**Kick-off: humanoid upper body on a stand**

University robotics courses and makers' clubs want a life-size humanoid that students can program, watch at work and repair. We will build one: a torso with two arms, two five-fingered hands and a head, on a free-standing stand. Plan for 10 a year.

**What it must do**
- Each arm has six driven axes. The head pans and tilts.
- Each hand carries 0.5 kg, at least 600 mm from the shoulder.
- Both arms rise to level, forward and sideways. Any arm joint turns 90° within 3 s.
- Shoulders are 1.05 to 1.35 m above the floor, for work at a 750 mm bench.
- Demonstrations last up to an hour, in dry rooms up to 30 °C.

**What it must fit**
- The foot covers no more than 500 x 400 mm.
- It passes an 850 mm doorway with arms hanging and hands drawn in, and is never taller than 1.8 m.
- Two people lift it, so 50 kg at most.
- It stands free, and does not tip when leaned 10° with the arms hanging. It may be fixed to the floor for harder work.
- An outside supply gives 24 V and 350 W.
- The head houses the course's computer board (85 x 56 mm) and stereo camera (lenses 60 mm apart).

**Safety and teaching**
- There is a stop button on the robot, and a connection for a second one in the operator's hand. After a stop the arms must not drop freely.
- The arm drives stay in view. A student can change any worn part with hand tools.

**How we build**
We are a small 3D-printing workshop. Our filament printers take pieces up to about 250 x 210 mm, and 210 mm high. There is no budget for moulds, and two people assemble each robot by hand. Metal cutting and powder printing can be sent out.

The designer's answer:

## What the outstretched arm asks

I take 670 mm from shoulder to grip: 268 mm of upper arm, 292 mm of forearm and 110 mm of hand. The load alone then asks 0.5 × 9.81 × 0.67 = 3.3 N m at the shoulder. With the arm's own weight I estimate 13.5 N m, still to be tested. The elbow and the upper arm's twist each see about 5.1 N m, also an estimate. The wrist sees about 0.8 N m.

Hobby servos can hold about a third of their stall torque for long. A standard one of 3.2 N m gives 1.05 N m, which is enough for the wrist, and for the forearm's twist, which turns the same load on no longer an arm. The neck's load is still to be worked out. The shoulder would need thirteen of them. The four upper axes of each arm therefore get geared steppers.

## Where the motors go

| Choice | Taken | Alternative, and why it loses |
|---|---|---|
| Shoulder pitch | Motor low in the chest, belt up to the joint | Outboard on the joint: a 134 mm motor on each side makes the 710 mm over the shoulders into 978 mm, too wide for the door. Direct drive in the chest: the gearhead, good for 15 N m, would carry all 13.5, where behind the belt it carries 13.5 / 3.75 = 3.6, and the motor would block the leads' way through the joint |
| Upper-arm twist | Motor on the shoulder yoke, through mitre gears | In the upper arm: motor and shaft are 104 mm long, and the 95 mm body already holds the elbow motor |
| Fingers | Servos in the forearm, pulling lines | In the fingers: a micro servo is 22.7 mm deep without its output, a finger 20 x 16 mm |
| Structure | Printed pieces on a welded stand | Moulded shells: ten robots a year don't repay moulds |

The two pitch motors lie back to back across the chest with 4 mm between them. On each yoke the roll and twist motors lie side by side above the shoulder drum and face opposite ways, so they add no width.

## Four belt drives in each arm

| Axis | Gearhead × belt | Ratio | Rated / stall | Speed |
|---|---|---|---|---|
| Pitch | 10 × 60/16 | 37.5 | 15 / 21.5 N m | 60°/s |
| Roll | 40 × 60/18 | 133 | 15 / 21.5 N m | 35°/s |
| Twist | 24 × 52/13 | 96 | 5.8 / 8.3 N m | 60°/s |
| Elbow | 24 × 36/14 | 62 | 6.6 / 9.5 N m | 60°/s |

At 13.5 N m the roll belt pulls 13.5 / 0.0477 = 283 N. It is 25 mm wide. With 1.2 A for pitch and 1.3 A for roll the motors would stall at 27 and 26 N m, and pull 27 / 0.0477 = 566 N and 26 / 0.0477 = 545 N, above the gearheads' 500 N side load. Their drivers are therefore set to 0.95 and 1.07 A. Both then stall at 450 × 0.0477 = 21.5 N m, which the roll belt bears (6 × 3.7 × 25 = 555 N) and which leaves the gearheads 50 N for the belts' own tension. Seven teeth of a 15 mm pitch belt would carry only 390 N, so it is 18 mm wide and carries 7 × 3.7 × 18 = 466 N.

The twist belt pulls only 5.1 / 0.0414 = 123 N, so the thin T5 section is strong enough. A third idler brings seven teeth of its 13-tooth pulley into mesh. They would carry 168 N on a 10 mm belt, but 9.5 N m at stall pulls 229 N. The belt is therefore 12 mm wide and carries 7 × 2.4 × 12 = 202 N, and its driver is set to 0.57 A, which stalls at 8.3 N m, or 8.3 / 0.0414 = 200 N. The elbow belt pulls 9.5 / 0.0286 = 332 N at stall. Six teeth of a 10 mm belt would carry 222 N, so it is 15 mm wide and carries 6 × 3.7 × 15 = 333 N. Its motor pulley reaches 7 mm past the shaft's end, to bear the belt's whole width. All belts have aramid cords. The twist and elbow belts bend backwards over idlers of 10 and 12 mm, where belt tables ask for at least 30, so their life isn't shown: they need larger idlers, or the belt maker's word on these. At stall the pitch, twist and elbow belts have under a tenth in hand by estimate; if the measured pull is higher, the currents must come down.

The twist hub turns by roll plus twist, so the controller must drive both motors together. With the drive gear in front, the moment of a forearm held forward is taken off the roll drive.

The mitre gears have 28 teeth of module 2.5. At 5.8 N m a tooth carries 5.8 / 0.0304 = 191 N, or about 17 MPa at its root, and 17 × 8.3 / 5.8 = 24 MPa at stall. Printed nylon breaks at about 48 MPa, but the teeth's fatigue life is to be tested.

## Large thin bearings, hollow shafts

The leads must reach the hand, so the shoulder's shafts have 28 mm bores. The pitch shaft runs in two 70 x 90 x 10 mm bearings, their middles 24 mm apart. With the arm out sideways it bends under about 19 N m. Its 70 mm section has a modulus of 32,800 mm³, so the stress is about 0.6 MPa, against some 20 MPa between PETG's layers, and a printed shaft will do.

A lost count could wring the leads. Lugs therefore stop pitch at −48° and 93°, and twist at 95° each way, just past the working ranges. At stall the pitch lug takes 21.5 / 0.048 = 448 N; its strength is to be worked out.

## Hands on lines

Each digit has a closing and an opening line on one pulley. The lines run to the palm in steel sheaths, so wrist bending doesn't change their length. Every finger hinge gets 0.9 × 0.55 × 8.2 / 8.5 = 0.48 N m at stall, and a third of that in steady work. A sixth micro servo, in the palm, swings the thumb.

## A foot that stays small

The base plate is 410 x 305 x 10 mm. A 76 mm square post rises from it, with four braces. Both loaded arms held forward ask 2 × 13.5 = 27 N m, and the stand tips at 34 × 9.81 × 0.152 = 51 N m. Half the margin is then gone, so four 9 mm holes take floor anchors for that work and for work beside people.

The supply socket sits 240 mm above the floor. A 100 N tug on the cord there makes only 24 N m.

## Materials and processes

| Pieces | Material, process | What this asks of the shape |
|---|---|---|
| Base plate | Mild steel S235, laser-cut, painted | Flat, with drilled holes |
| Post, braces | Stainless steel 304 tube, sawn, welded | Square ends or plain mitres; vents in the plates that close them |
| Deck, inlet plate | Stainless steel 304, laser-cut | Flat |
| Cheeks, motor mounts, pitch shafts, upper arms, forearm shells, hands, and all prints not named below | PETG, filament printing | Bearing seats upright; largest pieces within the bed |
| Gears, twist and elbow motor pulleys, shoulder drums, neck, elbow forks, yokes' rear plates, roll hubs, forearm bearing housings, tendon pulleys, tensioner rollers | PA12, powder printing | Free of supports; teeth equally strong in all directions |
| Head shells, long board brackets and spines | PA12, powder printing | Crown, brackets and spines are longer than our printers' beds; the jaw would need supports there |
| Pulley bushes; idler posts | Brass C360, sawn and broached; steel C45, turned | Small metal cores where plastic would crush |
| Visor | Acrylic, laser-cut and bent hot | One curvature only |
| Grip pads | Rubber, laser-cut | Flat |
| Boards | FR4 | Screwed on, plugs at hand |

Printed press fits have 0.06 mm of interference. Most screws form their own threads in the plastic.

Steppers, gearheads, servos, bearings, belts, the pitch and roll motor pulleys, camera, computer and stop button are bought.

## Wires and the stop

The chest board sits above the pitch motors and holds the main fuses and eight stepper drivers. A board on each side of the post feeds that arm's eight servos. All leads to an arm pass the pitch shaft. The elbow motor's go on through the twist hub and gears. Servo cables pass the roll hub, and lie in a slack half turn in the forearm's cap.

With every servo stalled the robot draws an estimated 13.5 A, or 13.5 × 24 = 324 W.

A stop opens a transistor and a relay in series. The relay then lays the drivers' rail on a resistor, so the turning steppers brake the arms as they sink. Two pins of the supply socket carry the loop to the hand-held button.

## Building and mending

1. Weld the stand.
2. Build each side of the torso on the bench, hang its belt, and bolt it to the deck.
3. Add the boards, the neck on its bridge, and the head.
4. Build the hands, forearms and upper arms, and close each drum round its gears and its sensor's lead.
5. Screw the yokes to the pitch shafts, fit the upper arms and plates, then the belts and the forearms.
6. Wire up with the forearms' inner shells off, home every axis and test the stop.

Jack screws tension the belts. To change a pitch belt the cheek must be unscrewed from its mount and the bridge; for a roll belt the sensor post and the hub come off. Leads that pass through a belt's hub must be disconnected first.

## Check against the brief

| Target | Verdict |
|---|---|
| Six axes an arm; head pans and tilts | Axes provided; the neck's load is to be worked out |
| 0.5 kg in each hand | Drives suffice by estimate: 13.5 N m at the shoulder, where 70% of the stall is 0.7 × 21.5 = 15; 5.1 of 5.8 at the twist and of 6.6 at the elbow, 0.8 of 1.05 at the wrist. Drives and grip to be tested |
| Reach 600 mm | Met: 670 mm |
| Arms to level | Met: 90° forward, 90° sideways |
| 90° in 3 s | Slowest joint is roll, 90 / 35 = 2.6 s; motor torque at that speed to be tested |
| Shoulder height | Met: 1,217 mm |
| One hour, 30 °C | To be tested, with the creep of press fits near warm motors |
| Foot 500 x 400 mm | Met: 410 x 305 mm |
| Doorway 850 mm | Met: 734 mm, thumbs swung forward |
| Height 1.8 m | Met in the working ranges. With the arms hanging it is 1,597 mm, and about 1,633 mm with the head fully tilted. Arms that rose past level could lift a fingertip to 1,217 + 268 + 529 = 2,014 mm, so pitch and roll end at 90°; fingertips then stay at 1,217 + 14 (elbow's offset) + 529 (forearm and hand) = 1,760 mm, to be measured. At the pitch stop it is 14 mm more. Roll has no stop: if a lost count let it run on to 100°, a fingertip could reach about 1,806 mm, which is too high, so it needs a stop like pitch's |
| 50 kg | About 34 kg, to be weighed |
| 10° lean | Estimated to tip at 11°, to be tested. The centre of mass must lie below 152 / tan 10° = 862 mm, or the base plate must be deeper |
| 24 V, 350 W | 324 W estimated, to be tested; if it draws too much, the controller must limit the servos |
| Computer and camera in the head | Met |
| Two stops, no free drop | Button and connection provided; sinking speed to be tested |
| Drives in view, hand tools | Partly met. The roll, twist and elbow belts are open, and can pinch fingers; the pitch belt lies mostly behind its mount, and the mitre gears inside the drum. Motors, servos and belts come off with hand tools, but bearings are pressed in and finger hinges glued. The three open belts need clear, screwed-on covers, for which the doorway has room. Mount and drum need clear windows, their strength to be worked out; hinges need screws instead of glue, and bearings a hand-turned puller, all to be tried on one arm |

Some weak spots stay open. There are no brakes, so the arms sink when power fails. Only pitch and twist have stops meant to take a stalled motor. Only the elbow has an angle sensor that can show a stall, and a torn belt drops the arm unbraked. The arms need brakes on the joints' side of the belts, roll and elbow need stops, and pitch, roll and twist need angle sensors. Lifting a loaded arm at speed, on the low currents of pitch, roll and twist, is still to be tested.

The model that follows doesn't have these brakes, stops and angle sensors, the belt covers, the windows and the hinge screws yet. The twist and elbow belts' idlers are still to be settled, and the puller is still to be found. They hold up its release.

design.py (build123d, millimetres) builds the pieces and their assembly, and ends with product, the parts list, where each made piece names the folder of its shop programs. Part 1 of 5:

FILE: design.py
"""Humanoid upper body on a stand: two six-axis arms, two tendon hands and a pan-tilt head, printed in PETG and nylon."""

import math
from collections import defaultdict
from contextlib import contextmanager
from functools import cache

from build123d import *


ADD, CUT, KEEP = Mode.ADD, Mode.SUBTRACT, Mode.INTERSECT
LEAD = 0.5  # lead-in of seats and shaft ends
GAP = 0.3  # running clearance between prints
GLUE_LINE = 0.1
EDGE_BREAK = 0.4  # on the cut edges of the steel plates
LEAST_WALL = 1.6  # of a print, between two pockets or under a screw's head
PRESS = 0.06  # interference of pressed bearings, spigots and dowels, on the diameter or across the flats

# Stand. It stands free, and tips at 11 degrees with the arms hanging. Where people work beside it, or both arms are held level and loaded, four M8 anchors hold it down.
BASE_W, BASE_D, BASE_T = 410, 305, 10
BASE_HOLE, BASE_PITCH = 5, 45
BASE_HOLES = [(-175 + BASE_PITCH * i, BASE_PITCH * j) for i in range(3) for j in (-2, -1, 1, 2, 3) if (i, j) != (0, 3)] + [(160, -100), (160, -135), (85, -135)]
ANCHOR_HOLE, ANCHOR_HOLES = 9, [(s * 180, t * 123) for s in (-1, 1) for t in (-1, 1)]
POST, POST_WALL, TUBE_R = 76, 1.5, 3
BRACE, BRACE_ANGLE, BRACE_REACH = 38, 56, 150
VENT = 12  # vents the welded tubes
DECK_W, DECK_D, DECK_T, DECK_Z = 376, 132, 5, 1079
DECK_WINDOW, DECK_WINDOW_X = 70, 138  # under the motor mounts, which stiffen the deck there
INLET_Z, INLET_HOLE, INLET_PLATE_W, INLET_PLATE_H, INLET_PLATE_T = 240, 25, 40, 64, 2  # low on the post's back, where a pull on the cord can't tip the stand
GROMMET_Z, GROMMET_HOLE, GROMMET_BORE, GROMMET_D, GROMMET_FLANGE = 1030, 14, 10, 18, 2

# Torso; the left side is +x
SHOULDER_X, SHOULDER_Z = 294, 1217
CHEEK_R, CHEEK_IN, CHEEK_SEAM, CHEEK_OUT, CHEEK_EYE = 68, 172, 188, 206, 32
CHEEK_DOWEL, CHEEK_DOWEL_L, CHEEK_DOWELS = 6, 20, [(0, SHOULDER_Z + z) for z in (-57, 57)]  # hold the two bearing seats in line
BELT_ROOM, BELT_ROOM_DEPTH = 44, 5  # in the inner cheek, to pass the belt over the pulley's end
CHEEK_OFFER = (0, 4, -8)  # the loose cheek comes in this far off its place, so that the belt on its hub clears the pulley's flange
MOUNT_IN, MOUNT_STEP, MOUNT_WALL = 98, 125, 14
MOUNT_TOP, MOUNT_LOW, MOUNT_SADDLE = 1203, 1175, 1146
MOUNT_FACE, MOUNT_FACE_T = 136, 8
PITCH_MOTOR_Z = SHOULDER_Z - 104
PITCH_RANGE, PITCH_STOPS = (-45, 90), (-48, 93)  # the controller's range, and where the hub's flags meet the lug on the motor mount
PITCH_LUG_R, PITCH_LUG_T, PITCH_LUG_ROOM = 44, 8, 2  # its tip from the axis, its thickness, and its room to the flags' rim and to the tensioner
BRIDGE_Z, BRIDGE_T, BRIDGE_D, BRIDGE_LEG, BRIDGE_LAP, BRIDGE_BULGE = 1294, 13, 66, 150, 24, 42
BRACKET_IN, BRACKET_LEG, BRACKET_FOOT, BRACKET_ARM = 51, 70, 138, 120
BRACKET_FRONT, BRACKET_BACK, BRACKET_LOW = -69, -23, 822
REAR_BRACKET_END, REAR_BRACKET_LOW = 182, 1043
BLOCK_LOW, BLOCK_TOP, BLOCK_OUT, BLOCK_BACK, NOTCH_R = 879, 975, 108, -8, 25
PCB_T = 1.6
ARM_BOARD_W, ARM_BOARD_H, ARM_BOARD_X, ARM_BOARD_TOP = 102, 246, 95, 840
ARM_BOARD_Z, SPINE_X, SPINE_T = ARM_BOARD_TOP - ARM_BOARD_H / 2, -32, 20  # the board's own -x is its outer edge
ARM_BOARD_HOLES = [(x, y) for y in (114, -114) for x in (-18, 18)] + [(SPINE_X, y) for y in (-66, -22, 22, 66)]
ARM_PLUGS = {"supply": (-46, 6), "servos 1": (-46, 44), "servos 2": (-46, -44), "link": (-15, 0)}
CHEST_BOARD_W, CHEST_BOARD_D, CHEST_BOARD_Z = 226, 98, MOUNT_SADDLE + 3
CHEST_BOARD_HOLES = [(s * x, t * y) for x, y in ((106, 40), (36, 22)) for s in (-1, 1) for t in (-1, 1)]
SIDE_PLUGS = {"arm supply": (24, -43), "spare": (40, -43), "twist": (60, -43), "roll": (76, -43), "elbow": (92, -43), "neck": (24, -33), "pitch": (50, 43), "link": (76, 43),
              "pitch home": (50, 31), "roll home": (62, 31), "twist home": (74, 31), "elbow angle": (88, 31)}  # on each half of the chest board
CENTRE_PLUGS = {"inlet": (-30, 43), "stop": (36, 43), "computer": (0, -33)}
PANEL_Y, PANEL_T, PANEL_W, PANEL_LOW, PANEL_TOP = 104, 4, 140, 1084, 1142
PANEL_Z, STOP_X = 1113, 25

# Bearings: bore, outside, width
B6814, B6810, B6808, B6806 = (70, 90, 10), (50, 65, 7), (40, 52, 7), (30, 42, 7)
B626, B625, B623, MR128 = (6, 19, 6), (5, 16, 5), (3, 10, 4), (8, 12, 3.5)
GROOVE_ROOM = 0.3  # beside a bearing that lies in the groove of a split housing

# Geared steppers: frame, motor length, gearhead diameter and length, pilot, shaft diameter and length, four M4 on a circle, DIN 6885 key and the hub's keyway from the axis
NEMA17 = dict(frame=42.3, corner=4.5, motor=40, head_d=42, head=39, pilot=25, shaft=8, out=25, circle=35, key=3, keyway=5.4)
NEMA23 = dict(frame=56.4, corner=4, motor=76, head_d=56, head=58, pilot=40, shaft=12, out=30, circle=48, key=4, keyway=7.8)

# Belts of 5 mm pitch: land and back from the cords, the teeth's height and half widths, and the pulleys' grooves. T5 is thin, and bears small wheels; HTD 5M is the stronger.
BELT_PITCH = 5
HTD_5M = dict(name="HTD 5M, aramid cords", land=0.6, back=1.2, tooth=2, root=1.5, groove=2.2, mouth=1.7)
T5 = dict(name="T5, aramid cords", land=0.5, back=0.5, tooth=1.2, root=1.3, tip=0.9, groove=1.4, mouth=1.5)

# Belt stages. Heights count from the gearhead's face, and a stage is 1 wider than its belt.
# The light stage on the front plate twists the arm. The arm's weight hangs on the roll stage, on the rear plate, whose belt has no idler and is bent one way only.
PINION_HUB, PINION_LOW, PINION_TOP, STAGE_FACE, IDLER_BRIDGE_T = 11, 3, 27, 10, 4
TWIST_STAGE = dict(belt=T5, pinion=13, hub=52, width=13, centres=88.6, idler_r=53, idler_angle=36, low=PINION_HUB, collar=22, lift=2, screw=32)  # its idler bridge is lifted, so that the hub's flag passes under it
ROLL_STAGE = dict(belt=HTD_5M, pinion=18, hub=60, width=26, centres=88.6, low=10)
ELBOW_STAGE = dict(belt=HTD_5M, pinion=14, hub=36, width=16, centres=107.1, idler_r=41, idler_angle=32, low=PINION_HUB, collar=24, lift=0, screw=32)
PITCH_STAGE = dict(belt=HTD_5M, pinion=16, hub=60, width=19, centres=SHOULDER_Z - PITCH_MOTOR_Z, low=14)
IDLER_ROLLERS, IDLER_LAND, IDLER_POST = 3, 5.2, 10  # the post is drawn in to a land for the inner ring
HUB_BORE, HUB_CIRCLE, ARM_CIRCLE, ELBOW_HUB_CIRCLE, FLAG_ANGLE = 28, 57, 39, 28, 64
HUB_SPIGOT, HUB_FLATS, ARM_FLATS, BUSH_FLATS, BUSH_H = 10, 44, 32, 14, 6
MAGNET_D, MAGNET_H = 6, 3
MOTOR_TAKE_UP = 0.8  # each way: the small motors slide in slots to tighten their belts
JACKS = (-60, 60)  # set screws that push each gearhead away from its hub, in degrees from the belt's line
JACK_L, JACK_WAY, JACK_NUT_FLATS, JACK_NUT_H, JACK_NUT_AT, JACK_BELOW = 12, 62, 7, 3.2, 6, 5.5  # M4; the nut's distance from the gearhead's side, the screw's from its face
WRAP_ROLLERS, WRAP_FOOT, WRAP_COLLAR, WRAP_JOURNAL, WRAP_BORE, WASHER_T = 3, 9.5, 12.4, MR128[0] - 0.02, 4.2, 0.8  # the twist belt's third idler and its post
TENSIONER_X, TENSIONER_Y, TENSIONER_W, TENSIONER_H, TENSIONER_TAKE_UP, ROLLER_D = 135.5, -30.5, 17, 16, 2, 32  # of the pitch belt
TENSIONER_Z = MOUNT_SADDLE + TENSIONER_H / 2

# Shoulder, about its centre
YOKE_BASE, YOKE_BASE_T, YOKE_H = -77, 14, 58
PLATE_IN, PLATE_OUT, GEARHEAD_Y, MOTOR_LEAN, RING_CIRCLE = 54, 63, 58, 18, 106
YOKE_BEARING_Y = PLATE_IN + 2  # the inner face of each plate's bearing
REAR_PLATE_OUT, GEARHEAD_SINK = 66, 45  # thicker, for the roll belt's pull, with a sink for the gearhead's screws
TIE_Z, TIE_W, CABLE_WAY = 53, 2.5, 11
JACK_BOSS_IN, JACK_BOSS_R = 46, 38  # the plates are thicker round their motors
DRUM_R, DRUM_HALF, SLEEVE_R, SLEEVE_END = 61, 53, 53, -113
DRUM_WALL, DRUM_END = 6, 9
MITRE_MODULE, MITRE_TEETH, MITRE_FACE = 2.5, 28, 13
MITRE_BEARING_Y, MITRE_HOLLOW = 41, 42  # the inner face of the drive gear's bearing in the drum
TWIST_BEARINGS = (-65, -111)  # their lower faces
SLEEVE_ROOM_R, SLEEVE_ROOM_Z = 48, (-98, -70)  # between those bearings
TWIST_RANGE, TWIST_STOP = 90, 95  # each way: the controller's range, and where the gear's lug meets the drum
LUG_HALF, LUG_R, LUG_Z = 12, 39, (-51.5, -44)  # degrees each way from the gear's back
SENSOR_CHIP = 8.5  # from a home sensor's screw to its chip
TWIST_SENSOR_Y, TWIST_SENSOR_Z, TWIST_SENSOR_WAY, TWIST_MAGNETS = 31, -84, 31, 6  # in the drum's back, facing a row of magnets in the gear

# Upper arm and elbow
ARM_IN, ARM_OUT, ARM_HALF, ARM_FLANGE_R, ARM_TOP, ARM_LOW = -24, 46, 36, 43, -119, -214
ELBOW_AT = (7, -14, -268)
ELBOW_LEAN = 9.5  # of the belt, to the rear
ELBOW_GEARHEAD_X, ELBOW_STAGE_X = 36, 41  # the belt runs on the outer part of its pulley, and its heights count from the second
ELBOW_MOTOR_Y = ELBOW_AT[1] + ELBOW_STAGE["centres"] * math.sin(math.radians(ELBOW_LEAN))
ELBOW_MOTOR_Z = ELBOW_AT[2] + ELBOW_STAGE["centres"] * math.cos(math.radians(ELBOW_LEAN))
ELBOW_R, ELBOW_HALF, FORK_IN, FORK_OUT, ELBOW_CAP_END = 34, 26, 27, 40, -55
FORK_TOP = ARM_LOW - ELBOW_AT[2]
ARM_HOLLOW_X, ARM_HOLLOW_HALF, ARM_HOLLOW_R, FORK_TENON = (ARM_IN + 5, ELBOW_GEARHEAD_X - 1), 22, 3, 5  # the fork's tenon is pressed into the arm's hollow
FORK_PEG, FORK_PEG_L, FORK_PEGS = 6, 4, [(-14, 47), (42, 47)]  # place the cheek on the fork
COVER_X, COVER_Z, COVER_T = (9, 42), (-197, -131), 5

# Servos: case length and width, length over the ears, ear holes, case above and below the ears, output from the end, collar, spline's top
SERVO = dict(length=40.4, width=20, ears=54.5, holes=(49.5, 10), hole=4.4, up=10, down=26.7, end=10.1, collar=(13, 1.6), top=15.4)
MICRO = dict(length=22.8, width=12.2, ears=32.3, holes=(27.8, 0), hole=2.3, up=6.8, down=15.9, end=6.1, collar=(11.6, 4), top=13.8)
EAR_T, HORN_D, HORN_T, HORN_CIRCLE = 2.5, 20, 2.5, 14
LEAD_ROOM, LEAD_NOTCH = 1.2, 3.3  # round a standard servo's case for its lead, and at its output end for the lead's grommet
LEAD_UP = 4  # a servo's lead leaves the output end, so far above the case's bottom
MICRO_SPLINE, MICRO_ROOT, MICRO_TEETH = 4.8, 4.4, 21
MICRO_HORN_Z, MICRO_HORN_T, MICRO_HORN_HUB, MICRO_HORN_TIP, HORN_PLAY = (11.3, 15), 2, 7.2, 4, 0.15  # the micro servos' splined horns, and their play in a pocket
CROSS_HORN, ARM_HORN = (8, 4, (45, 135, 225, 315)), (18, 6, (0,))  # reach, width at the hub, and the arms' angles
HORN_TOP = SERVO["top"] + HORN_T

# Forearm, from the level of the elbow axis. Rows: z, half width, half depth.
FOREARM_Y, FOREARM_FULL, SHELL_WALL = 18, 2.5, 2.4
SEAM_TOP, SEAM_LOW, WRIST_Z, TWIST_GAP = -65, -209, -292, 0.5
FOREARM_ROWS = [(SEAM_TOP - TWIST_GAP, 53, 49), (-113, 52.5, 47), (-161, 50, 43), (SEAM_LOW, 47, 38)]
END_ROWS = [(SEAM_LOW, 47, 38), (-243, 45, 32), (-277, 42.5, 26)]
TWIST_PLATE_Z, TWIST_PLATE_T, CAP_BORE, TWIST_PLATE_CIRCLE = (-101, -94), 5, 36, 43
LOOM_R, LOOM_WINDOW, LOOM_HALF, LOOM_T = 14.6, 125, 6.5, 4.8  # the harness turns with the forearm, in a window of the twist plate that runs so many degrees each way
SADDLE_X, SADDLE_T, SADDLE_Z = -26.5, 2, (-114.5, -112)  # its tie, its foot and its tongue
HOUSING_D, HOUSING_RIB, HOUSING_EAR, HOUSING_EAR_T = 74, (-82, -78), 44.8, 8  # holds both bearings of the forearm
BED_X, BED_T, BED_RAISE, BED_RIB_X = -2.5, 6, 12, -6
FINGER_EARS_X = BED_X + BED_T + EAR_T  # the finger servos go in from the bed's back, so that their leads pass no window
FINGER_SERVOS = [(FINGER_EARS_X - BED_RAISE, 18.5, -156), *((FINGER_EARS_X, y, -190) for y in (20, 0, -20)), (FINGER_EARS_X - BED_RAISE, -18.5, -156)]
# A digit's two lines pull against each other. Radii of their grooves: the closing line's, and the opening line's, which runs on a shorter arm.
FINGER_PULLEY, THUMB_PULLEY, PULLEY_H = (8.5, 5.4), (6, 3.8), 10
SHEATH_D, SHEATH_SEAT, LINE_HOLE, SEAT_DEPTH, SEAT_Y, GUIDE_Z = 2.2, 2.4, 1.4, 4, 5.9, (SEAM_LOW, -202)  # the lines' sheaths run from the bed to the palm
SPLITTER_W, SPLITTER_H, SPLITTER_X, SPLITTER_Y, SPLITTER_Z, SPLITTER_HOLES = 26, 30, -20.5, 14, -130, [(-9, 0), (9, 0)]
SPLITTER_PLUGS = {"signals": (0, 10), "supply": (-8, -9.2), **{k: (3.6 * k - 0.8, -9.5) for k in range(4)}}
BARREL_R, BARREL_IN, BARREL_OUT, TONGUE = 25, -42, 50, (-4, 10)
CUFF_X, CUFF_TOP = 17, 68
WRIST_EARS_X = 21
SLITS = [-15 - 4.5 * k for k in range(5)]

# Hand, from the wrist axis; the palm faces -y
ROOT_HALF, PALM_HALF, PALM_FRONT, PALM_BACK, PALM_TOP, PALM_END, PALM_WALL = 36, 44, -15, 13, -39, -131.5, 2.4
THUMB_AXIS, THUMB_LOW, THUMB_BACK, THUMB_KNUCKLE = (13.5, -6.5), -85, 5, (54, -5, -74)
THUMB_PIN, THUMB_PIN_L, THUMB_SEAT_X, THUMB_BOSS_X = 5, 14, 34, 39.5
FINGER_W, FINGER_T, FINGER_Y, KNUCKLE_Z, FINGER_PITCH = 20, 16, -4, -140, 23
KNUCKLE_W, KNUCKLE_R, KNUCKLE_TAIL, TENDON_Y, FINGER_PIN = 12, 6.5, 6, 5.5, 2
SETBACK = FINGER_T / 2 + 0.5  # from a hinge to the end of the piece before it
FORK_DEPTH = KNUCKLE_R + 0.5  # from a hinge to the floor of its fork
TENDON_ARM = 8.2  # the closing line's mean arm: it cuts across the bend, and takes 12.9 for 90 degrees
TIP_L, TIP_HOLE_Z, ANCHOR_PIN_L = 28, -16, 16  # a pin behind the tip's holes anchors both lines
FINGER_HOLE = 2.5  # in the sides of phalanges and tips
DIGITS = {"thumb": (40,), "index": (37, 24), "middle": (40, 29), "ring": (37, 24), "little": (30, 24)}
PAD_T, PAD_W = 1, 7

# Neck and head
PAN_MODULE, PAN_PINION, PAN_WHEEL = 1.5, 26, 36
PAN_SERVO_X, PAN_EARS_Z = -PAN_MODULE * (PAN_PINION + PAN_WHEEL) / 2, BRIDGE_Z - BRIDGE_T - EAR_T
BOSS_R, BOSS_H, SPINDLE_BEARINGS, NECK_FLOOR = 38, 46, (14, 39), 59
SKIRT_R, SKIRT_LOW, SKIRT_TOP, NECK_HALF_W, NECK_HALF_D, NECK_WALL, TILT_Z = 73, 23, 43, 36, 32, 3, 147  # above the bridge
SPINDLE_PILOT = 2  # the pan wheel's journal enters the neck
TILT_HUB_X, TILT_HUB_R, TILT_CIRCLE = (38, 45), 22, 32
TILT_BEARING_X = NECK_HALF_W - 7.5  # the idler bearing's inner face
HEAD_HALF, HEAD_TOP, HEAD_SEAM, HEAD_FRONT, HEAD_BACK, HEAD_WALL, HEAD_EDGE = 113, 156, 49, -124, 131, 2.5, 8  # from the tilt axis
CHIN_Y, CHIN_Z, JAW_R = -88, -1, 43
CHIN_STEP_X, CHIN_STEP_Z, CHIN_SLIT = 74, 41, (80, 83)
VISOR_R, VISOR_Z, VISOR_T, VISOR_TOP, VISOR_LOW, VISOR_HALF, VISOR_HALF_LOW = 300, 100, 2, 128, 28, 106, 92

NECK_POSE = dict(pan=9.5, tilt=4)
EASED = (4, 4, 4)
ARM_POSE = {1: dict(pitch=-1, roll=2.5, twist=0, elbow=20, forearm=2, wrist=23, swing=55, thumb=(3, 3), index=EASED, middle=EASED, ring=EASED, little=EASED),
            -1: dict(pitch=2, roll=-0.5, twist=7, elbow=15, forearm=-9, wrist=12, swing=0, thumb=(32, 32), index=(52, 52, 52), middle=EASED, ring=EASED, little=EASED)}


# ---------------------------------------------------------------- features

WAY = {"X": (1, 0, 0), "Y": (0, 1, 0), "Z": (0, 0, 1)}


def sin(degrees):
    return math.sin(math.radians(degrees))


def cos(degrees):
    return math.cos(math.radians(degrees))


def polar(r, angle):
    return r * cos(angle), r * sin(angle)


def bolt_circle(d, count, start=0):
    return [polar(d / 2, start + 360 * k / count) for k in range(count)]


def plane(axis, at):
    """The sketch plane across an axis. It shows (y, z) for X, (x, z) for Y and (x, y) for Z."""
    return {"X": Plane.YZ.offset(at), "Y": Plane.XZ.offset(-at), "Z": Plane.XY.offset(at)}[axis]


def spot(axis, at, u, v):
    return {"X": (at, u, v), "Y": (u, at, v), "Z": (u, v, at)}[axis]


def along(origin, z):
    return Plane(origin, z_dir=z).location


class Via(tuple):
    """In an outline: a point that the arc between its two neighbours passes."""


def outline(points):
    """A face from corners (u, v), rounded corners (u, v, radius) and Via points."""
    path = []
    for k, p in enumerate(points):
        if len(p) == 3:
            here, before, after = (Vector(q[0], q[1]) for q in (p, points[k - 1], points[(k + 1) % len(points)]))
            a, b = (before - here).normalized(), (after - here).normalized()
            half = math.acos(a.dot(b)) / 2
            path += [here + a * (p[2] / math.tan(half)), Via(here + (a + b).normalized() * (p[2] / math.sin(half) - p[2])), here + b * (p[2] / math.tan(half))]
        else:
            path.append(p if isinstance(p, Via) else Vector(*p))
    edges = []
    for k, p in enumerate(path):
        then, last = path[(k + 1) % len(path)], path[(k + 2) % len(path)]
        if isinstance(then, Via):
            edges.append(Edge.make_three_point_arc(p, tuple(then), last))
        elif not isinstance(p, Via) and (then - p).length > 1e-6:
            edges.append(Edge.make_line(p, then))
    return Face(Wire(edges))


def both_sides(points):
    """An outline that is symmetric about v, from its half at +u."""
    return [*points, *(type(p)((-p[0], *p[1:])) for p in reversed(points))]


def prism(axis, start, end, points, mode=ADD):
    extrude(plane(axis, start) * outline(points), amount=abs(end - start), dir=Vector(WAY[axis]) * math.copysign(1, end - start), mode=mode)


def block(x, y, z, mode=ADD, r=0):
    """A box between pairs of coordinates, its upright edges rounded by r."""
    prism("Z", *z, [(u, v, r) if r else (u, v) for u, v in ((x[0], y[0]), (x[1], y[0]), (x[1], y[1]), (x[0], y[1]))], mode)


def about(half):
    return -half, half


def rod(axis, start, end, d, spots=((0, 0),), mode=ADD):
    with Locations(*(Plane(spot(axis, (start + end) / 2, u, v), z_dir=WAY[axis]).location for u, v in spots)):
        Cylinder(d / 2, abs(end - start), mode=mode)


def bore(axis, start, end, d, spots=((0, 0),)):
    rod(axis, start, end, d, spots, CUT)


def slot(axis, start, end, d, spots, angle, travel):
    """Holes that are drawn out so far each way, at an angle in the sketch plane."""
    for u, v in spots:
        rim = lambda s, a: (u + s * travel * cos(angle) + d / 2 * cos(angle + a), v + s * travel * sin(angle) + d / 2 * sin(angle + a))
        prism(axis, start, end, [rim(1, -90), Via(rim(1, 0)), rim(1, 90), rim(-1, 90), Via(rim(-1, 180)), rim(-1, 270)], CUT)


def polygon(flats, count, start=0):
    """Its size is across the flats, and one flat faces the angle start."""
    return bolt_circle(flats / cos(180 / count), count, start + 180 / count)


def turned(axis, profile, at=(0, 0), mode=ADD):
    """Revolves an outline of (radius, place along the axis)."""
    centre, across = Vector(spot(axis, 0, *at)), Vector(spot(axis, 0, 1, 0))
    revolve(Plane(centre, x_dir=across, z_dir=across.cross(Vector(WAY[axis]))) * outline(profile), Axis(centre, WAY[axis]), mode=mode)


def seat(axis, mouth, floor, d, at=(0, 0)):
    """A bore with a lead-in at its mouth."""
    turned(axis, [(0, mouth), (d / 2 + LEAD, mouth), (d / 2, mouth + math.copysign(LEAD, floor - mouth)), (d / 2, floor), (0, floor)], at, CUT)


def journal(axis, root, end, d, at=(0, 0)):
    """A shaft with a lead-in at its end."""
    turned(axis, [(0, root), (d / 2, root), (d / 2, end - math.copysign(LEAD, end - root)), (d / 2 - LEAD, end), (0, end)], at)


def bearing_seat(axis, mouth, floor, bearing, at=(0, 0)):
    seat(axis, mouth, floor, bearing[1] - PRESS, at)


def bearing_journal(axis, root, end, bearing):
    journal(axis, root, end, bearing[0] + PRESS)


def spigot(axis, face, end, section):
    """A pressed tenon with a lead-in. section gives its outline, so much smaller across."""
    ends = [(face, -PRESS), (end - math.copysign(LEAD, end - face), -PRESS), (end, 2 * LEAD)]
    loft([plane(axis, at) * outline(section(less)) for at, less in ends], ruled=True)


def shoulder(bearing):
    """Diameter of a shoulder that bears on the inner ring alone."""
    return bearing[0] + round(0.27 * (bearing[1] - bearing[0]))


def lip(bearing):
    """Bore of a lip that bears on the outer ring alone."""
    return bearing[1] - round(0.35 * (bearing[1] - bearing[0]))


def oval(z, a, b):
    """The forearm's section: fuller than an ellipse."""
    curve = lambda t: math.copysign(abs(t) ** (2 / FOREARM_FULL), t)
    return Face(Wire([Edge.make_spline([Vector(a * curve(cos(t)), b * curve(sin(t)), z) for t in range(9, 369, 18)], periodic=True, parameters=list(range(21)))]))


SCREW_SIZES = {  # thread, clearance hole, pilot hole, head, head's height
    "2.2": (2.2, 2.5, 1.7, 4.2, 1.8), "2.9": (2.9, 3.3, 2.3, 5.5, 2.4), "3.5": (3.5, 3.9, 2.8, 6.6, 2.9), "4.2": (4.2, 4.6, 3.3, 8, 3.5),
    "M2": (2, 2.4, 2, 4, 1.6), "M3": (3, 3.4, 3, 5.6, 2.4), "M4": (4, 4.5, 4, 8, 3.1), "M5": (5, 5.5, 5, 9.5, 3.7)}


class Screws:
    """A set of like pan-head screws: their heads bear at `head` on an axis, and their shanks point along it (way 1) or against it (-1)."""

    def __init__(self, size, length, axis, head, way, spots):
        self.size, self.length, self.axis, self.head, self.way, self.spots = size, length, axis, head, way, spots
        _, self.clearance, self.pilot, self.head_d, _ = SCREW_SIZES[size]

    def holes(self, sunk=0):
        """Clearance holes, counterbored so far behind the heads."""
        bore(self.axis, self.head, self.head + self.way * self.length, self.clearance, self.spots)
        if sunk:
            bore(self.axis, self.head, self.head - self.way * sunk, self.head_d + 0.8, self.spots)

    def pilots(self, more=1.5):
        bore(self.axis, self.head, self.head + self.way * (self.length + more), self.pilot, self.spots)

    def moved(self, along=0, u=0, v=0):
        """The same screws, seen from another origin."""
        return Screws(self.size, self.length, self.axis, self.head + along, self.way, [(a + u, b + v) for a, b in self.spots])


def servo_holes(servo):
    middle = servo["end"] - servo["length"] / 2
    return sorted({(middle + s * servo["holes"][0] / 2, t * servo["holes"][1] / 2) for s in (-1, 1) for t in (-1, 1)})


def servo_span(servo, key="length"):
    """Along the case, from the output: the window for the case, or for its "ears"."""
    middle = servo["end"] - servo["length"] / 2
    return middle - servo[key] / 2 - GAP, middle + servo[key] / 2 + GAP


def pitch_r(teeth):
    return teeth * BELT_PITCH / (2 * math.pi)


def idler_spots(stage):
    return [polar(stage["idler_r"], 90 + s * stage["idler_angle"]) for s in (-1, 1)]


def idler_low(stage):
    return stage["low"] + (stage["width"] - IDLER_ROLLERS * B623[2]) / 2


def gearhead_spots(motor, at=(0, 0)):
    return [(at[0] + u, at[1] + v) for u, v in bolt_circle(motor["circle"], 4, 45)]


def jack_places(axis, face, at, angle):
    """For each jack screw a frame at its tip, on the gearhead's side, with z outward. angle: from the hub to the motor, in the sketch plane."""
    level = face - math.copysign(JACK_BELOW, face)
    ways = [polar(1, angle + 180 + jack) for jack in JACKS]
    return [Plane(spot(axis, level, at[0] + u * NEMA17["head_d"] / 2, at[1] + v * NEMA17["head_d"] / 2), x_dir=WAY[axis], z_dir=spot(axis, 0, u, v)).location for u, v in ways]


def gearhead_screws(motor, length, head, but=None):
    return Screws("M4", length, "Z", head, -1, [p for k, p in enumerate(gearhead_spots(motor)) if k != but])


WRAP_SCREW = 2  # this screw of the twist gearhead carries a third idler, which brings seven teeth of the pulley into mesh and leaves the belt 0.6 of room
WRAP_LOW = TWIST_STAGE["low"] + (TWIST_STAGE["width"] - WRAP_ROLLERS * MR128[2]) / 2
WRAP_TOP = WRAP_LOW + WRAP_ROLLERS * MR128[2]
WRAP_IDLER = Vector(0, TWIST_STAGE["centres"]) + Vector(*gearhead_spots(NEMA17)[WRAP_SCREW]).rotate(Axis.Z, MOTOR_LEAN)


# ---------------------------------------------------------------- screws, in the frames of their links
# Tapping screws lock themselves in the threads that they form. Metric screws go in with a locking patch, or into nylon-insert nuts.

INLET_SCREWS = Screws("3.5", 9.5, "Y", POST / 2 + INLET_PLATE_T, -1, [(0, INLET_Z + z) for z in (-24, 24)])
DECK_SCREW = Screws("M5", 12, "Z", DECK_Z - DECK_T, 1, [(158, -60)])
DECK_SCREWS = Screws("M5", 25, "Z", DECK_Z - 18, 1, [(111, -57), (111, 57), (158, 60)])  # through the brackets
BRACKET_SCREWS = Screws("4.2", 25, "Z", DECK_Z, -1, [(62, -56), (62, -38)])
BLOCK_SCREWS = Screws("2.9", 16, "Y", BRACKET_FRONT + 5, 1, [(79, z) for z in (891, 909, 965)])
ARM_BOARD_SCREWS = Screws("2.9", 50, "Y", BRACKET_FRONT + 6, 1, [(ARM_BOARD_X - x, ARM_BOARD_Z + y) for x, y in ARM_BOARD_HOLES[:2]])
SPINE_SCREWS = Screws("2.9", 9.5, "Y", BRACKET_BACK, 1, [(ARM_BOARD_X - x, ARM_BOARD_Z + y) for x, y in ARM_BOARD_HOLES[2:]])
SPINE_TAIL_SCREW = Screws("3.5", 25, "Y", BRACKET_BACK + 12, -1, [(58, 864)])
CHEST_BOARD_SCREWS = Screws("2.9", 8, "Z", CHEST_BOARD_Z + PCB_T, -1, CHEST_BOARD_HOLES)
PANEL_SCREWS = Screws("3.5", 13, "Y", CHEEK_R - 4 + PANEL_T, -1, [(x, z) for x in (-111, 111) for z in (1098, 1130)])
CHEEK_LOW_SCREWS = Screws("4.2", 45, "X", CHEEK_OUT - 6, -1, [(y, z) for y in (-61, 61) for z in (1094, 1130, 1192)])
CHEEK_TOP_SCREWS = Screws("3.5", 25, "X", CHEEK_IN + 3, 1, [(y, SHOULDER_Z + z) for y, z in (polar(60, a) for a in (5, 38, 142, 175))])
BRIDGE_SCREWS = Screws("3.5", 32, "X", BRIDGE_LEG + 4, 1, [(y, 1274) for y in (-24, 24)])
PITCH_SENSOR_AT = (MOUNT_STEP + 10, 41.3, SHOULDER_Z + 6.5)  # its chip faces the hub's magnet when the arm hangs
TENSIONER_SCREWS = Screws("4.2", 25, "Z", MOUNT_SADDLE + TENSIONER_H, -1, [(TENSIONER_X, y) for y in (-44, 22)])
TENSIONER_AXLE = Screws("M5", 50, "X", MOUNT_FACE + PITCH_STAGE["low"] + (PITCH_STAGE["width"] + 3 * B625[2]) / 2, -1, [(TENSIONER_Y, TENSIONER_Z)])
TENSIONER_JACK = Screws("M5", 30, "Y", CHEEK_R - 4, -1, [(TENSIONER_X, TENSIONER_Z)])
JACK_NUT_Y, LOCK_NUT_H = 43, 6.2
AXLE_WASHER_BORE, AXLE_WASHER_D, LARGE_WASHER_D, AXLE_WASHER_T = 5.3, 10, 15, 1  # a plain washer bears on the roller's inner ring, and a large one on each side of the print

YOKE_SCREWS = Screws("4.2", 25, "X", YOKE_BASE + 9, -1, [p for k, p in enumerate(bolt_circle(HUB_CIRCLE, 8)) if k % 4 != 2])
PLATE_SCREWS = [Screws("4.2", 25, "Y", s * (PLATE_OUT - 4), -s, [(YOKE_BASE + 7, z) for z in (-49, 49)]) for s in (-1, 1)]
RING_SPOTS = bolt_circle(RING_CIRCLE, 10)
RING_SCREWS = Screws("2.9", 9.5, "Z", STAGE_FACE - 2, -1, [p for k, p in enumerate(bolt_circle(RING_CIRCLE, 10, 90)) if k not in (1, 9)])
DRUM_SCREWS = Screws("4.2", 32, "Y", 14, -1, [(-37, 37), (37, 37), (-42, -84), (42, -84)])
ARM_SCREWS = Screws("4.2", 32, "Z", ARM_TOP - 6, 1, bolt_circle(ARM_CIRCLE, 4, 45))
COVER_SCREWS = Screws("2.9", 9.5, "Y", -ARM_HALF - 2.5, 1, [(16, -139), (27, -152), (35, -189)])
FORK_SCREWS = Screws("4.2", 25, "Z", FORK_TOP - 9, 1, [(-9, -15), (22, -15), (-9, 43), (22, 43)])
ELBOW_CHEEK_SCREWS = Screws("4.2", 25, "X", -FORK_IN - 6, 1, [(2, 44), (30, 42)])
ELBOW_RING_SCREWS = Screws("2.9", 9.5, "Z", STAGE_FACE - 2.5, -1, bolt_circle(60.5, 4))
ELBOW_CAP_SCREWS = Screws("2.9", 13, "X", -FORK_OUT - 2, 1, bolt_circle(60.5, 3, 180))
ENCODER_SCREWS = Screws("2.2", 6.5, "X", -FORK_OUT + 1.6, -1, [(-8, 0), (8, 0)])

TENON_SCREWS = Screws("4.2", 45, "Y", 18, -1, [(x, -43) for x in (-18, 18)])
TWIST_PLATE_SCREWS = Screws("2.9", 19, "Z", TWIST_PLATE_Z[0] + 2.5, 1, bolt_circle(TWIST_PLATE_CIRCLE, 4, 45))
TWIST_EARS_Z = TWIST_PLATE_Z[0] - HORN_TOP
TWIST_SERVO_SCREWS = Screws("3.5", 9.5, "Z", TWIST_EARS_Z + EAR_T, -1, [(-x, y) for x, y in servo_holes(SERVO)[:2]])
SADDLE_SCREWS = Screws("3.5", 13, "Z", TWIST_EARS_Z + EAR_T + SADDLE_T, -1, [(-x, y) for x, y in servo_holes(SERVO)[2:]])
HOUSING_SCREWS = Screws("3.5", 25, "X", -HOUSING_EAR_T, 1, [(y, z) for y in (-40.5, 40.5) for z in (-72, -88)])
BED_SCREWS = Screws("2.9", 16, "X", BED_X, 1, [(y, z) for y in (-32, 32) for z in (-126, -152)])
SPLITTER_SCREWS = Screws("2.9", 8, "X", SPLITTER_X - PCB_T, 1, [(y + u, SPLITTER_Z) for y in (-SPLITTER_Y, SPLITTER_Y) for u, _ in SPLITTER_HOLES])
SHELL_SCREWS = Screws("3.5", 19, "X", -7, 1, [(s * y, z) for y, z in ((39, -100), (34, -166)) for s in (-1, 1)])
END_SCREWS = [Screws("2.9", 9.5, "X", s * 45, -s, [(0, SEAM_LOW + 7)]) for s in (-1, 1)]
CUFF_SCREWS = Screws("3.5", 25, "X", 1, 1, [(y, 52) for y in (-12, 12)])
BARREL_SCREWS = Screws("3.5", 25, "Z", 33, -1, [(-9, y) for y in (-14, 14)])
WRIST_SERVO_SCREWS = Screws("3.5", 13, "X", WRIST_EARS_X - EAR_T, 1, [(y, -x) for x, y in servo_holes(SERVO)])
WRIST_HORN_SCREWS = Screws("M3", 6, "X", TONGUE[0] + 3.6, 1, bolt_circle(HORN_CIRCLE, 4))
ROOT_SCREWS = Screws("2.9", 16, "Z", PALM_TOP + 7, -1, [(-30, -9), (-30, 6), (-8.5, -10.5), (26, 9)])
BACK_SCREWS = Screws("2.2", 9.5, "X", -PALM_HALF + 1.8, 1, [(2, -72), (2, -104)])
BACK_SCREW = Screws("2.2", 9.5, "Y", PALM_BACK - 1, -1, [(23, -119.5)])
THUMB_EARS_Z, THUMB_SWING_HALF = THUMB_LOW + MICRO_HORN_T - MICRO_HORN_Z[1], SEAT_Y + 1.3  # the sheaths' room in the thumb block, each way from the knuckle
THUMB_HORN_SCREW = Screws("M2", 6, "Z", THUMB_KNUCKLE[2] - THUMB_SWING_HALF, -1, [THUMB_AXIS])  # through block and horn into the servo's output
THUMB_SERVO_SCREWS = Screws("2.2", 8, "Z", THUMB_EARS_Z + EAR_T, -1, [(THUMB_AXIS[0] - x, THUMB_AXIS[1]) for x, _ in servo_holes(MICRO)])

BOSS_SCREWS = Screws("2.9", 25, "Z", 3 - BRIDGE_T, 1, [(x, y) for x in (-17, 17) for y in (-29.5, 29.5)])
PAN_SERVO_SCREWS = Screws("3.5", 13, "Z", PAN_EARS_Z - BRIDGE_Z, 1, [(PAN_SERVO_X + x, y) for x, y in servo_holes(SERVO)])
SPINDLE_SCREWS = Screws("2.9", 50, "Z", 6, 1, bolt_circle(22, 4, 45))
NECK_SCREWS = Screws("3.5", 19, "Y", 7, -1, [(x, z) for x in (-27, 27) for z in (72, 98)] + [(20, TILT_Z + 21)])
TILT_EARS_X = -TILT_HUB_X[0] + HORN_TOP
TILT_SERVO_SCREWS = Screws("3.5", 9.5, "X", TILT_EARS_X - EAR_T, 1, [(y, TILT_Z + x) for x, y in servo_holes(SERVO)])
JAW_SCREWS = [Screws("2.2", 13, "X", s * (TILT_HUB_X[1] + 7), -s, bolt_circle(TILT_CIRCLE, 6)) for s in (-1, 1)]
CROWN_SCREWS = Screws("3.5", 19, "Z", HEAD_SEAM - 8, 1, [(s * x, y) for x, y in ((64, -72), (52, 98)) for s in (-1, 1)])
HOLDER_SCREWS = Screws("2.9", 13, "Y", CHIN_Y + 2, 1, [(x, 17) for x in (-28, 28)])
HOLDER_Y = CHIN_Y + 9
CAMERA_SCREWS = Screws("2.2", 6.5, "Y", HOLDER_Y - 18 - PCB_T, 1, [(x, z) for x in (-14, 14) for z in (80, 96)])
COMPUTER_SCREWS = Screws("2.2", 6.5, "Y", HOLDER_Y + 9 + PCB_T, -1, [(x, z) for x in (-29, 29) for z in (58, 107)])  # Raspberry Pi holes, 58 x 49
CONVERTER_Z = 37
CONVERTER_SCREWS = Screws("2.9", 9.5, "Y", COMPUTER_SCREWS.head, -1, [(x, CONVERTER_Z) for x in (-27, 27)])


# ---------------------------------------------------------------- bought parts

def make_screw(size, length):
    d, _, _, head, high = SCREW_SIZES[size]
    point = [(0, -length), (0.38 * d, -length), (d / 2, 0.12 * d - length)] if size[0] == "M" else [(0, -length), (0.1 * d, -length), (d / 2, 0.8 * d - length)]
    with BuildPart() as screw:
        turned("Z", [*point, (d / 2, 0), (head / 2, 0), (head / 2, 0.55 * high), (0.32 * head, high), (0, high)])
        prism("Z", 0.4 * high, high, [polar(head * r, a + t) for a in range(0, 360, 90) for r, t in ((0.26, -12), (0.26, 12), (0.08, 45))], CUT)  # cross recess
    return screw.part


def make_tube(inside, outside, low, top):
    with BuildPart() as tube:
        rod("Z", low, top, outside)
        bore("Z", low, top, inside)
    return tube.part


def make_pin(d, length):
    with BuildPart() as pin:
        rod("Z", 0, length, d)
        chamfer(pin.edges().filter_by(GeomType.CIRCLE), d / 10)
    return pin.part


def make_lead_flag():
    """It is wrapped round a lead that runs along y."""
    with BuildPart() as flag:
        rod("Y", *about(8), 6)
        block((0, 23), about(8), about(0.2))
        bore("Y", *about(8), 5.2)
    return flag.part


def make_magnet():
    with BuildPart() as magnet:
        rod("Z", 0, MAGNET_H, MAGNET_D)
    return magnet.part


def make_lock_nut():
    with BuildPart() as nut:  # M5, with a nylon insert
        prism("Z", 0, 4.7, polygon(8, 6, 90))
        turned("Z", [(0, 4.7), (3.75, 4.7), (3.2, LOCK_NUT_H), (0, LOCK_NUT_H)])
        bore("Z", 0, LOCK_NUT_H, 5)
    return nut.part


def make_nut():
    with BuildPart() as nut:  # M4
        prism("Z", 0, JACK_NUT_H, polygon(JACK_NUT_FLATS, 6))
        bore("Z", 0, JACK_NUT_H, 4)
    return nut.part


def make_set_screw(length):
    with BuildPart() as screw:  # M4
        journal("Z", 0, -length, 4)
        prism("Z", -2, 0, polygon(2, 6), CUT)
    return screw.part


def make_cap_screw(length):
    with BuildPart() as screw:  # M4
        journal("Z", 0, -length, 4)
        journal("Z", 0, 4, 7)
        prism("Z", 1.8, 4, polygon(3, 6), CUT)
    return screw.part


def make_grommet():
    with BuildPart() as grommet:
        rod("Z", 0, GROMMET_FLANGE, GROMMET_D)
        fillet(grommet.edges().filter_by(GeomType.CIRCLE), 0.8)
        rod("Z", -POST_WALL, 0, GROMMET_HOLE)
        turned("Z", [(0, -POST_WALL), (GROMMET_HOLE / 2 + 0.7, -POST_WALL), (GROMMET_HOLE / 2 - 0.7, -POST_WALL - GROMMET_FLANGE), (0, -POST_WALL - GROMMET_FLANGE)])  # its lip
        bore("Z", -POST_WALL - GROMMET_FLANGE, GROMMET_FLANGE, GROMMET_BORE)
    return grommet.part


def make_cable_tie(x, half):
    """Round what lies between two values of x and so far to each side; its tail is cut off."""
    z = about(TIE_W / 2)
    with BuildPart() as tie:
        block((x[0] - 1, x[1] + 1), about(half + 1), z, r=1.5)
        block((x[0] - 4.5, x[0] - 1), about(2.4), (z[0] - 1, z[1] + 1), r=0.5)
        block(x, about(half), z, CUT)
    return tie.part


def make_bearing_ring(bearing, outer):
    race = bearing[0] + 0.32 * (bearing[1] - bearing[0])
    return make_tube(race + 0.5, bearing[1], 0, bearing[2]) if outer else make_tube(bearing[0], race, 0, bearing[2])


def motor_square(motor):
    a, c = motor["frame"] / 2, motor["corner"]
    return both_sides([(a - c, -a), (a, c - a), (a, a - c), (a - c, a)])


def make_stepper_body(motor):
    """The gearhead's face is z = 0 and the shaft points to +z."""
    front, back = -motor["head"] - 6, -motor["head"] - motor["motor"]
    with BuildPart() as body:
        prism("Z", back + (12 if motor is NEMA23 else 0), front, motor_square(motor))
        if motor is not NEMA23:
            bore("Z", back, back + 1.5, 5.5, bolt_circle(31 / cos(45), 4, 45))  # case screws
            bore("Z", back, back + 2, 9)
    return body.part


def make_stepper_head(motor):
    back = -motor["head"] - motor["motor"]
    with BuildPart() as head:
        rod("Z", -motor["head"], 0, motor["head_d"])
        prism("Z", -motor["head"] - 6, -motor["head"], motor_square(motor))
        journal("Z", 0, 2, motor["pilot"])
        bore("Z", -10, 2, motor["shaft"] + 0.2)
        bore("Z", -10, 0, 4, gearhead_spots(motor))
        if motor is NEMA23:
            prism("Z", back, back + 12, motor_square(motor))  # rear cap
    return head.part


def make_stepper_shaft(motor):
    with BuildPart() as shaft:
        journal("Z", -9.8, motor["out"], motor["shaft"])
        block(about(motor["key"] / 2), (0, motor["keyway"] - 0.2), (PINION_LOW, motor["out"] - 2))
        bore("Z", motor["out"] - 8, motor["out"], 3)
    return shaft.part


def make_stepper_plug():
    with BuildPart() as plug:  # JST PH, 6 ways
        block(about(8), (0, 6), about(3.5))
        block(about(6.5), (6, 8), about(2))
    return plug.part

def make_servo_case(servo):
    """The ears' underside is z = 0, the output is on z and the long end points to -x."""
    x, ears, y = servo_span(servo), servo_span(servo, "ears"), about(servo["width"] / 2)
    with BuildPart() as case:
        block((x[0] + GAP, x[1] - GAP), y, (-servo["down"], servo["up"]), r=1)
        block((ears[0] + GAP, ears[1] - GAP), y, (0, EAR_T), r=1.5)
        bore("Z", 0, EAR_T, servo["hole"], servo_holes(servo))
        rod("Z", servo["up"], servo["up"] + servo["collar"][1], servo["collar"][0])
        bore("Z", servo["up"] + servo["collar"][1] - 3.2, servo["top"], 6.1 if servo is SERVO else MICRO_ROOT + 0.2)
    return case.part


def make_servo_horn():
    with BuildPart() as horn:  # 25-tooth spline with its round aluminium horn
        rod("Z", SERVO["up"] - 1.4, SERVO["top"], 5.9)
        rod("Z", SERVO["top"] - 3, SERVO["top"], 9)
        rod("Z", SERVO["top"], HORN_TOP, HORN_D)
        bore("Z", SERVO["top"], HORN_TOP, 3, bolt_circle(HORN_CIRCLE, 4))
    return horn.part


def micro_spline(more=0):
    return [polar((MICRO_ROOT if k % 2 else MICRO_SPLINE) / 2 + more, 180 * k / MICRO_TEETH) for k in range(2 * MICRO_TEETH)]


def make_micro_output():
    with BuildPart() as output:
        rod("Z", MICRO["top"] - 6, MICRO_HORN_Z[0], MICRO_ROOT)
        prism("Z", MICRO_HORN_Z[0], MICRO["top"], micro_spline())
        bore("Z", MICRO["top"] - 4.5, MICRO["top"], 2)
    return output.part


def horn_arms(horn, low, top, at=(0, 0), play=0, mode=ADD):
    """A micro servo's horn, or with play the pocket that takes its torque."""
    (reach, root, angles), tip = horn, MICRO_HORN_TIP / 2
    rod("Z", low, top, MICRO_HORN_HUB + 2 * play, [at], mode)
    for a in angles:
        place = lambda u, v: (at[0] + u * cos(a) - v * sin(a), at[1] + u * sin(a) + v * cos(a))
        prism("Z", low, top, [place(0, -root / 2 - play), place(reach - tip, -tip - play), Via(place(reach + play, 0)), place(reach - tip, tip + play), place(0, root / 2 + play)], mode)


def make_micro_horn(horn):
    low, top = MICRO_HORN_Z
    with BuildPart() as piece:
        rod("Z", low, top, MICRO_HORN_HUB)
        horn_arms(horn, top - MICRO_HORN_T, top)
        prism("Z", low, MICRO["top"], micro_spline(0.01), CUT)
        bore("Z", low, top, SCREW_SIZES["M2"][1])
    return piece.part


def make_belt(stage):
    """Round the hub at the origin, the motor pulley on +y and the idlers."""
    kind = stage["belt"]
    hub, pinion = (Vector(0, 0), pitch_r(stage["hub"])), (Vector(0, stage["centres"]), pitch_r(stage["pinion"]))
    idler = lambda at, d: (Vector(*at), -d / 2 - kind["back"])
    if stage is ROLL_STAGE:
        wheels = [hub, pinion]
    elif stage is PITCH_STAGE:
        wheels = [hub, idler((-TENSIONER_Y, SHOULDER_Z - TENSIONER_Z), ROLLER_D), pinion]
    else:
        first, second = idler_spots(stage)
        wheels = [hub, idler(first, B623[1]), pinion, idler(WRAP_IDLER, MR128[1]) if stage is TWIST_STAGE else idler(second, B623[1])]
    runs = []  # of each straight run, the way that points out of the loop
    for (p, r), (q, s) in zip(wheels, wheels[1:] + wheels[:1]):
        runs.append(math.degrees(math.atan2((q - p).Y, (q - p).X) + math.asin((r - s) / (q - p).length)) - 90)
    back, land = [], []
    for k, (centre, r) in enumerate(wheels):
        wrap = (runs[k] - runs[k - 1]) % 360 - 360 * (r < 0)
        at = lambda angle, h: tuple(centre + Vector(*polar(r + h, angle)))[:2]
        for side, h in ((back, kind["back"]), (land, -kind["land"])):
            side += [at(runs[k - 1], h), Via(at(runs[k - 1] + wrap / 2, h)), at(runs[k], h)]
        then, s = wheels[(k + 1) % len(wheels)]
        out, start = Vector(*polar(1, runs[k])), Vector(*at(runs[k], -kind["land"]))
        run = then + out * (s - kind["land"]) - start
        for middle in range(2, int(run.length) - 1, BELT_PITCH):
            place = lambda u, h: tuple(start + run.normalized() * (middle + u) - out * h)[:2]
            if all((Vector(*place(u * kind["root"], kind["tooth"])) - c).length > radius - kind["land"] for c, radius in (hub, pinion) for u in (-1, 1)):
                crest = [place(u * kind["tip"], kind["tooth"]) for u in (-1, 1)] if kind is T5 else [Via(place(0, kind["tooth"]))]
                land += [place(-kind["root"], 0), *crest, place(kind["root"], 0)]
    with BuildPart() as belt:
        prism("Z", *about((stage["width"] - 1) / 2), back)
        prism("Z", *about((stage["width"] - 1) / 2), land, CUT)
    return belt.part


def belt_teeth(kind, teeth, low, top):
    r, step = pitch_r(teeth) - kind["land"], 360 / teeth
    side = lambda half, depth: (r - depth, math.degrees(half / (r - depth)))
    (_, mouth), (deep, flank) = side(kind["mouth"], 0), side(kind["tip"], kind["groove"]) if kind is T5 else side(1.55, 0.6)
    floor = lambda a: [] if kind is T5 else [Via(polar(r - kind["groove"], a))]
    prism("Z", low, top, [p for a in (90 + step * k for k in range(teeth)) for p in (
        polar(r, a - mouth), polar(deep, a - flank), *floor(a), polar(deep, a + flank), polar(r, a + mouth), Via(polar(r, a + step / 2)))])


def keyed_bore(motor, low, top, play):
    """The keyway lies on +y."""
    bore("Z", low, top, motor["shaft"] + play)
    block(about((motor["key"] + play) / 2), (0, motor["keyway"]), (low, top), CUT)


PULLEY_HUB_D, SET_SCREW_Z = 20, 10.7


def make_pitch_pulley():
    """Its set screw, opposite the key, keeps it on."""
    low, top = PITCH_STAGE["low"], PITCH_STAGE["low"] + PITCH_STAGE["width"]
    with BuildPart() as pulley:
        rod("Z", MOUNT_FACE_T - 3, low, PULLEY_HUB_D)  # its end lies in the mount's pilot bore
        belt_teeth(HTD_5M, PITCH_STAGE["pinion"], low, top)
        for z in (low - 1, top):
            rod("Z", z, z + 1, 31)
        keyed_bore(NEMA23, MOUNT_FACE_T - 3, top + 1, 0.04)
        bore("Y", -PULLEY_HUB_D, 0, 4, [(0, SET_SCREW_Z)])
    return pulley.part


ROLL_SET_SCREW_R, ROLL_SET_SCREW_Z = 10, 17  # of its outer end, under the floor of a groove


def make_roll_pulley():
    """Its flanges guide the belt. Its set screw, opposite the key, keeps it on."""
    low, top = ROLL_STAGE["low"], ROLL_STAGE["low"] + ROLL_STAGE["width"]
    with BuildPart() as pulley:
        belt_teeth(HTD_5M, ROLL_STAGE["pinion"], low, top)
        for z in (low - 1, top):
            rod("Z", z, z + 1, 32)
        keyed_bore(NEMA17, low - 1, top + 1, 0.04)
        bore("Y", -PULLEY_HUB_D, 0, 4, [(0, ROLL_SET_SCREW_Z)])
    return pulley.part


def make_sensor_board():
    """A small module with one screw at the origin; its chip lies on +y and its plug on -y."""
    with BuildPart() as board:
        block(about(7), (-10, 12), (0, PCB_T), r=1)
        block(about(2), (SENSOR_CHIP - 1.5, SENSOR_CHIP + 1.5), (PCB_T, PCB_T + 1.5))
        block(about(5), (-10, -5), (PCB_T, PCB_T + 3))
        bore("Z", 0, PCB_T, 3.2)
    return board.part


def make_encoder_board():
    with BuildPart() as board:
        block((-FORK_OUT, -FORK_OUT + PCB_T), about(11.5), about(11.5))
        block((-FORK_OUT + PCB_T, -FORK_OUT + 3.4), about(2.5), about(2))
        ENCODER_SCREWS.holes()
    return board.part


def make_camera():
    y = CAMERA_SCREWS.head
    with BuildPart() as camera:
        block(about(42), (y, y + PCB_T), (76, 100))
        rod("Y", y - 17, y, 14, [(-30, 88), (30, 88)])
        CAMERA_SCREWS.holes()
    return camera.part


def make_computer():
    y = COMPUTER_SCREWS.head
    with BuildPart() as computer:
        block((-32.5, 52.5), (y - PCB_T, y), (54.5, 110.5))
        block((-8, 7), (y, y + 6), (75, 90))  # processor with its heat sink
        for z in (56, 75, 94):
            block((35, 54.5), (y, y + 15), (z, z + 15))  # sockets
        COMPUTER_SCREWS.holes()
    return computer.part


def make_converter():
    y = CONVERTER_SCREWS.head
    with BuildPart() as converter:
        block(about(31.5), (y - PCB_T, y), (CONVERTER_Z - 13.5, CONVERTER_Z + 13.5))
        block(about(10), (y, y + 8), (CONVERTER_Z - 10, CONVERTER_Z + 10))  # choke and switches
        for s in (-1, 1):
            block((s * 13, s * 22), (y, y + 12.4), (CONVERTER_Z - 5, CONVERTER_Z + 5))  # terminals
        CONVERTER_SCREWS.holes()
    return converter.part


def make_barrel_plug():
    with BuildPart() as plug:  # 5.5 x 2.1, with screw terminals at z = 0
        block(about(7), about(6), (0, 20), r=2)
        turned("Z", [(0, 20), (6, 20), (4.5, 30), (2.75, 30), (2.75, 40), (0, 40)])
    return plug.part


def make_barrel_socket():
    with BuildPart() as socket:
        block(about(7), about(6), (0, 20), r=2)
        rod("Z", 20, 32, 10)
        bore("Z", 21.5, 32, 6.3)
    return socket.part


# The stop button and the supply socket
EMERGENCY_STOP_D = 22  # threaded body in the hole
EMERGENCY_STOP_COLLAR = 29.5  # collar diameter
EMERGENCY_STOP_COLLAR_H = 11  # collar height
EMERGENCY_STOP_HEAD = 40  # mushroom head diameter
EMERGENCY_STOP_HEAD_H = 19  # head height
EMERGENCY_STOP_RISE = 39  # head's top above the panel, without a key
EMERGENCY_STOP_TRAVEL = 5  # travel to the latch
EMERGENCY_STOP_KEY_D = 0  # lock barrel in the head, 0 for twist release
EMERGENCY_STOP_PANEL = 2  # panel thickness that it is drawn for
EMERGENCY_STOP_MAX_PANEL = 5  # thickest panel
EMERGENCY_STOP_NUT = 29  # fixing ring diameter
EMERGENCY_STOP_NUT_H = 6  # fixing ring height
EMERGENCY_STOP_DEEP = 47  # depth behind the panel's front, without solder tabs
EMERGENCY_STOP_BLOCK_W = 10  # width of one contact block
EMERGENCY_STOP_BLOCK_L = 38  # length of the contact blocks
EMERGENCY_STOP_BLOCKS = 1  # contact blocks side by side
EMERGENCY_STOP_SCREW = 5.5  # head of a terminal screw, turned from behind (0: solder tabs)
EMERGENCY_STOP_TERM_W = 0  # solder tab's width (0: screw terminals)
EMERGENCY_STOP_TERM_T = 0  # solder tab's thickness
EMERGENCY_STOP_TERM_L = 0  # solder tab's length


def make_emergency_stop_body():
    with BuildPart() as body:
        Cylinder(EMERGENCY_STOP_COLLAR / 2, EMERGENCY_STOP_COLLAR_H, align=(Align.CENTER, Align.CENTER, Align.MIN))
        fillet(body.edges().group_by(Axis.Z)[-1], 1.2)
        Cylinder(EMERGENCY_STOP_D / 2, EMERGENCY_STOP_MAX_PANEL + EMERGENCY_STOP_NUT_H + 2, rotation=(180, 0, 0), align=(Align.CENTER, Align.CENTER, Align.MIN))
        with Locations((0, 0, EMERGENCY_STOP_COLLAR_H)):
            Cylinder(0.41 * EMERGENCY_STOP_D + 0.15, 2 * EMERGENCY_STOP_TRAVEL + 2, mode=Mode.SUBTRACT)  # the head's stem slides here
    return body.part
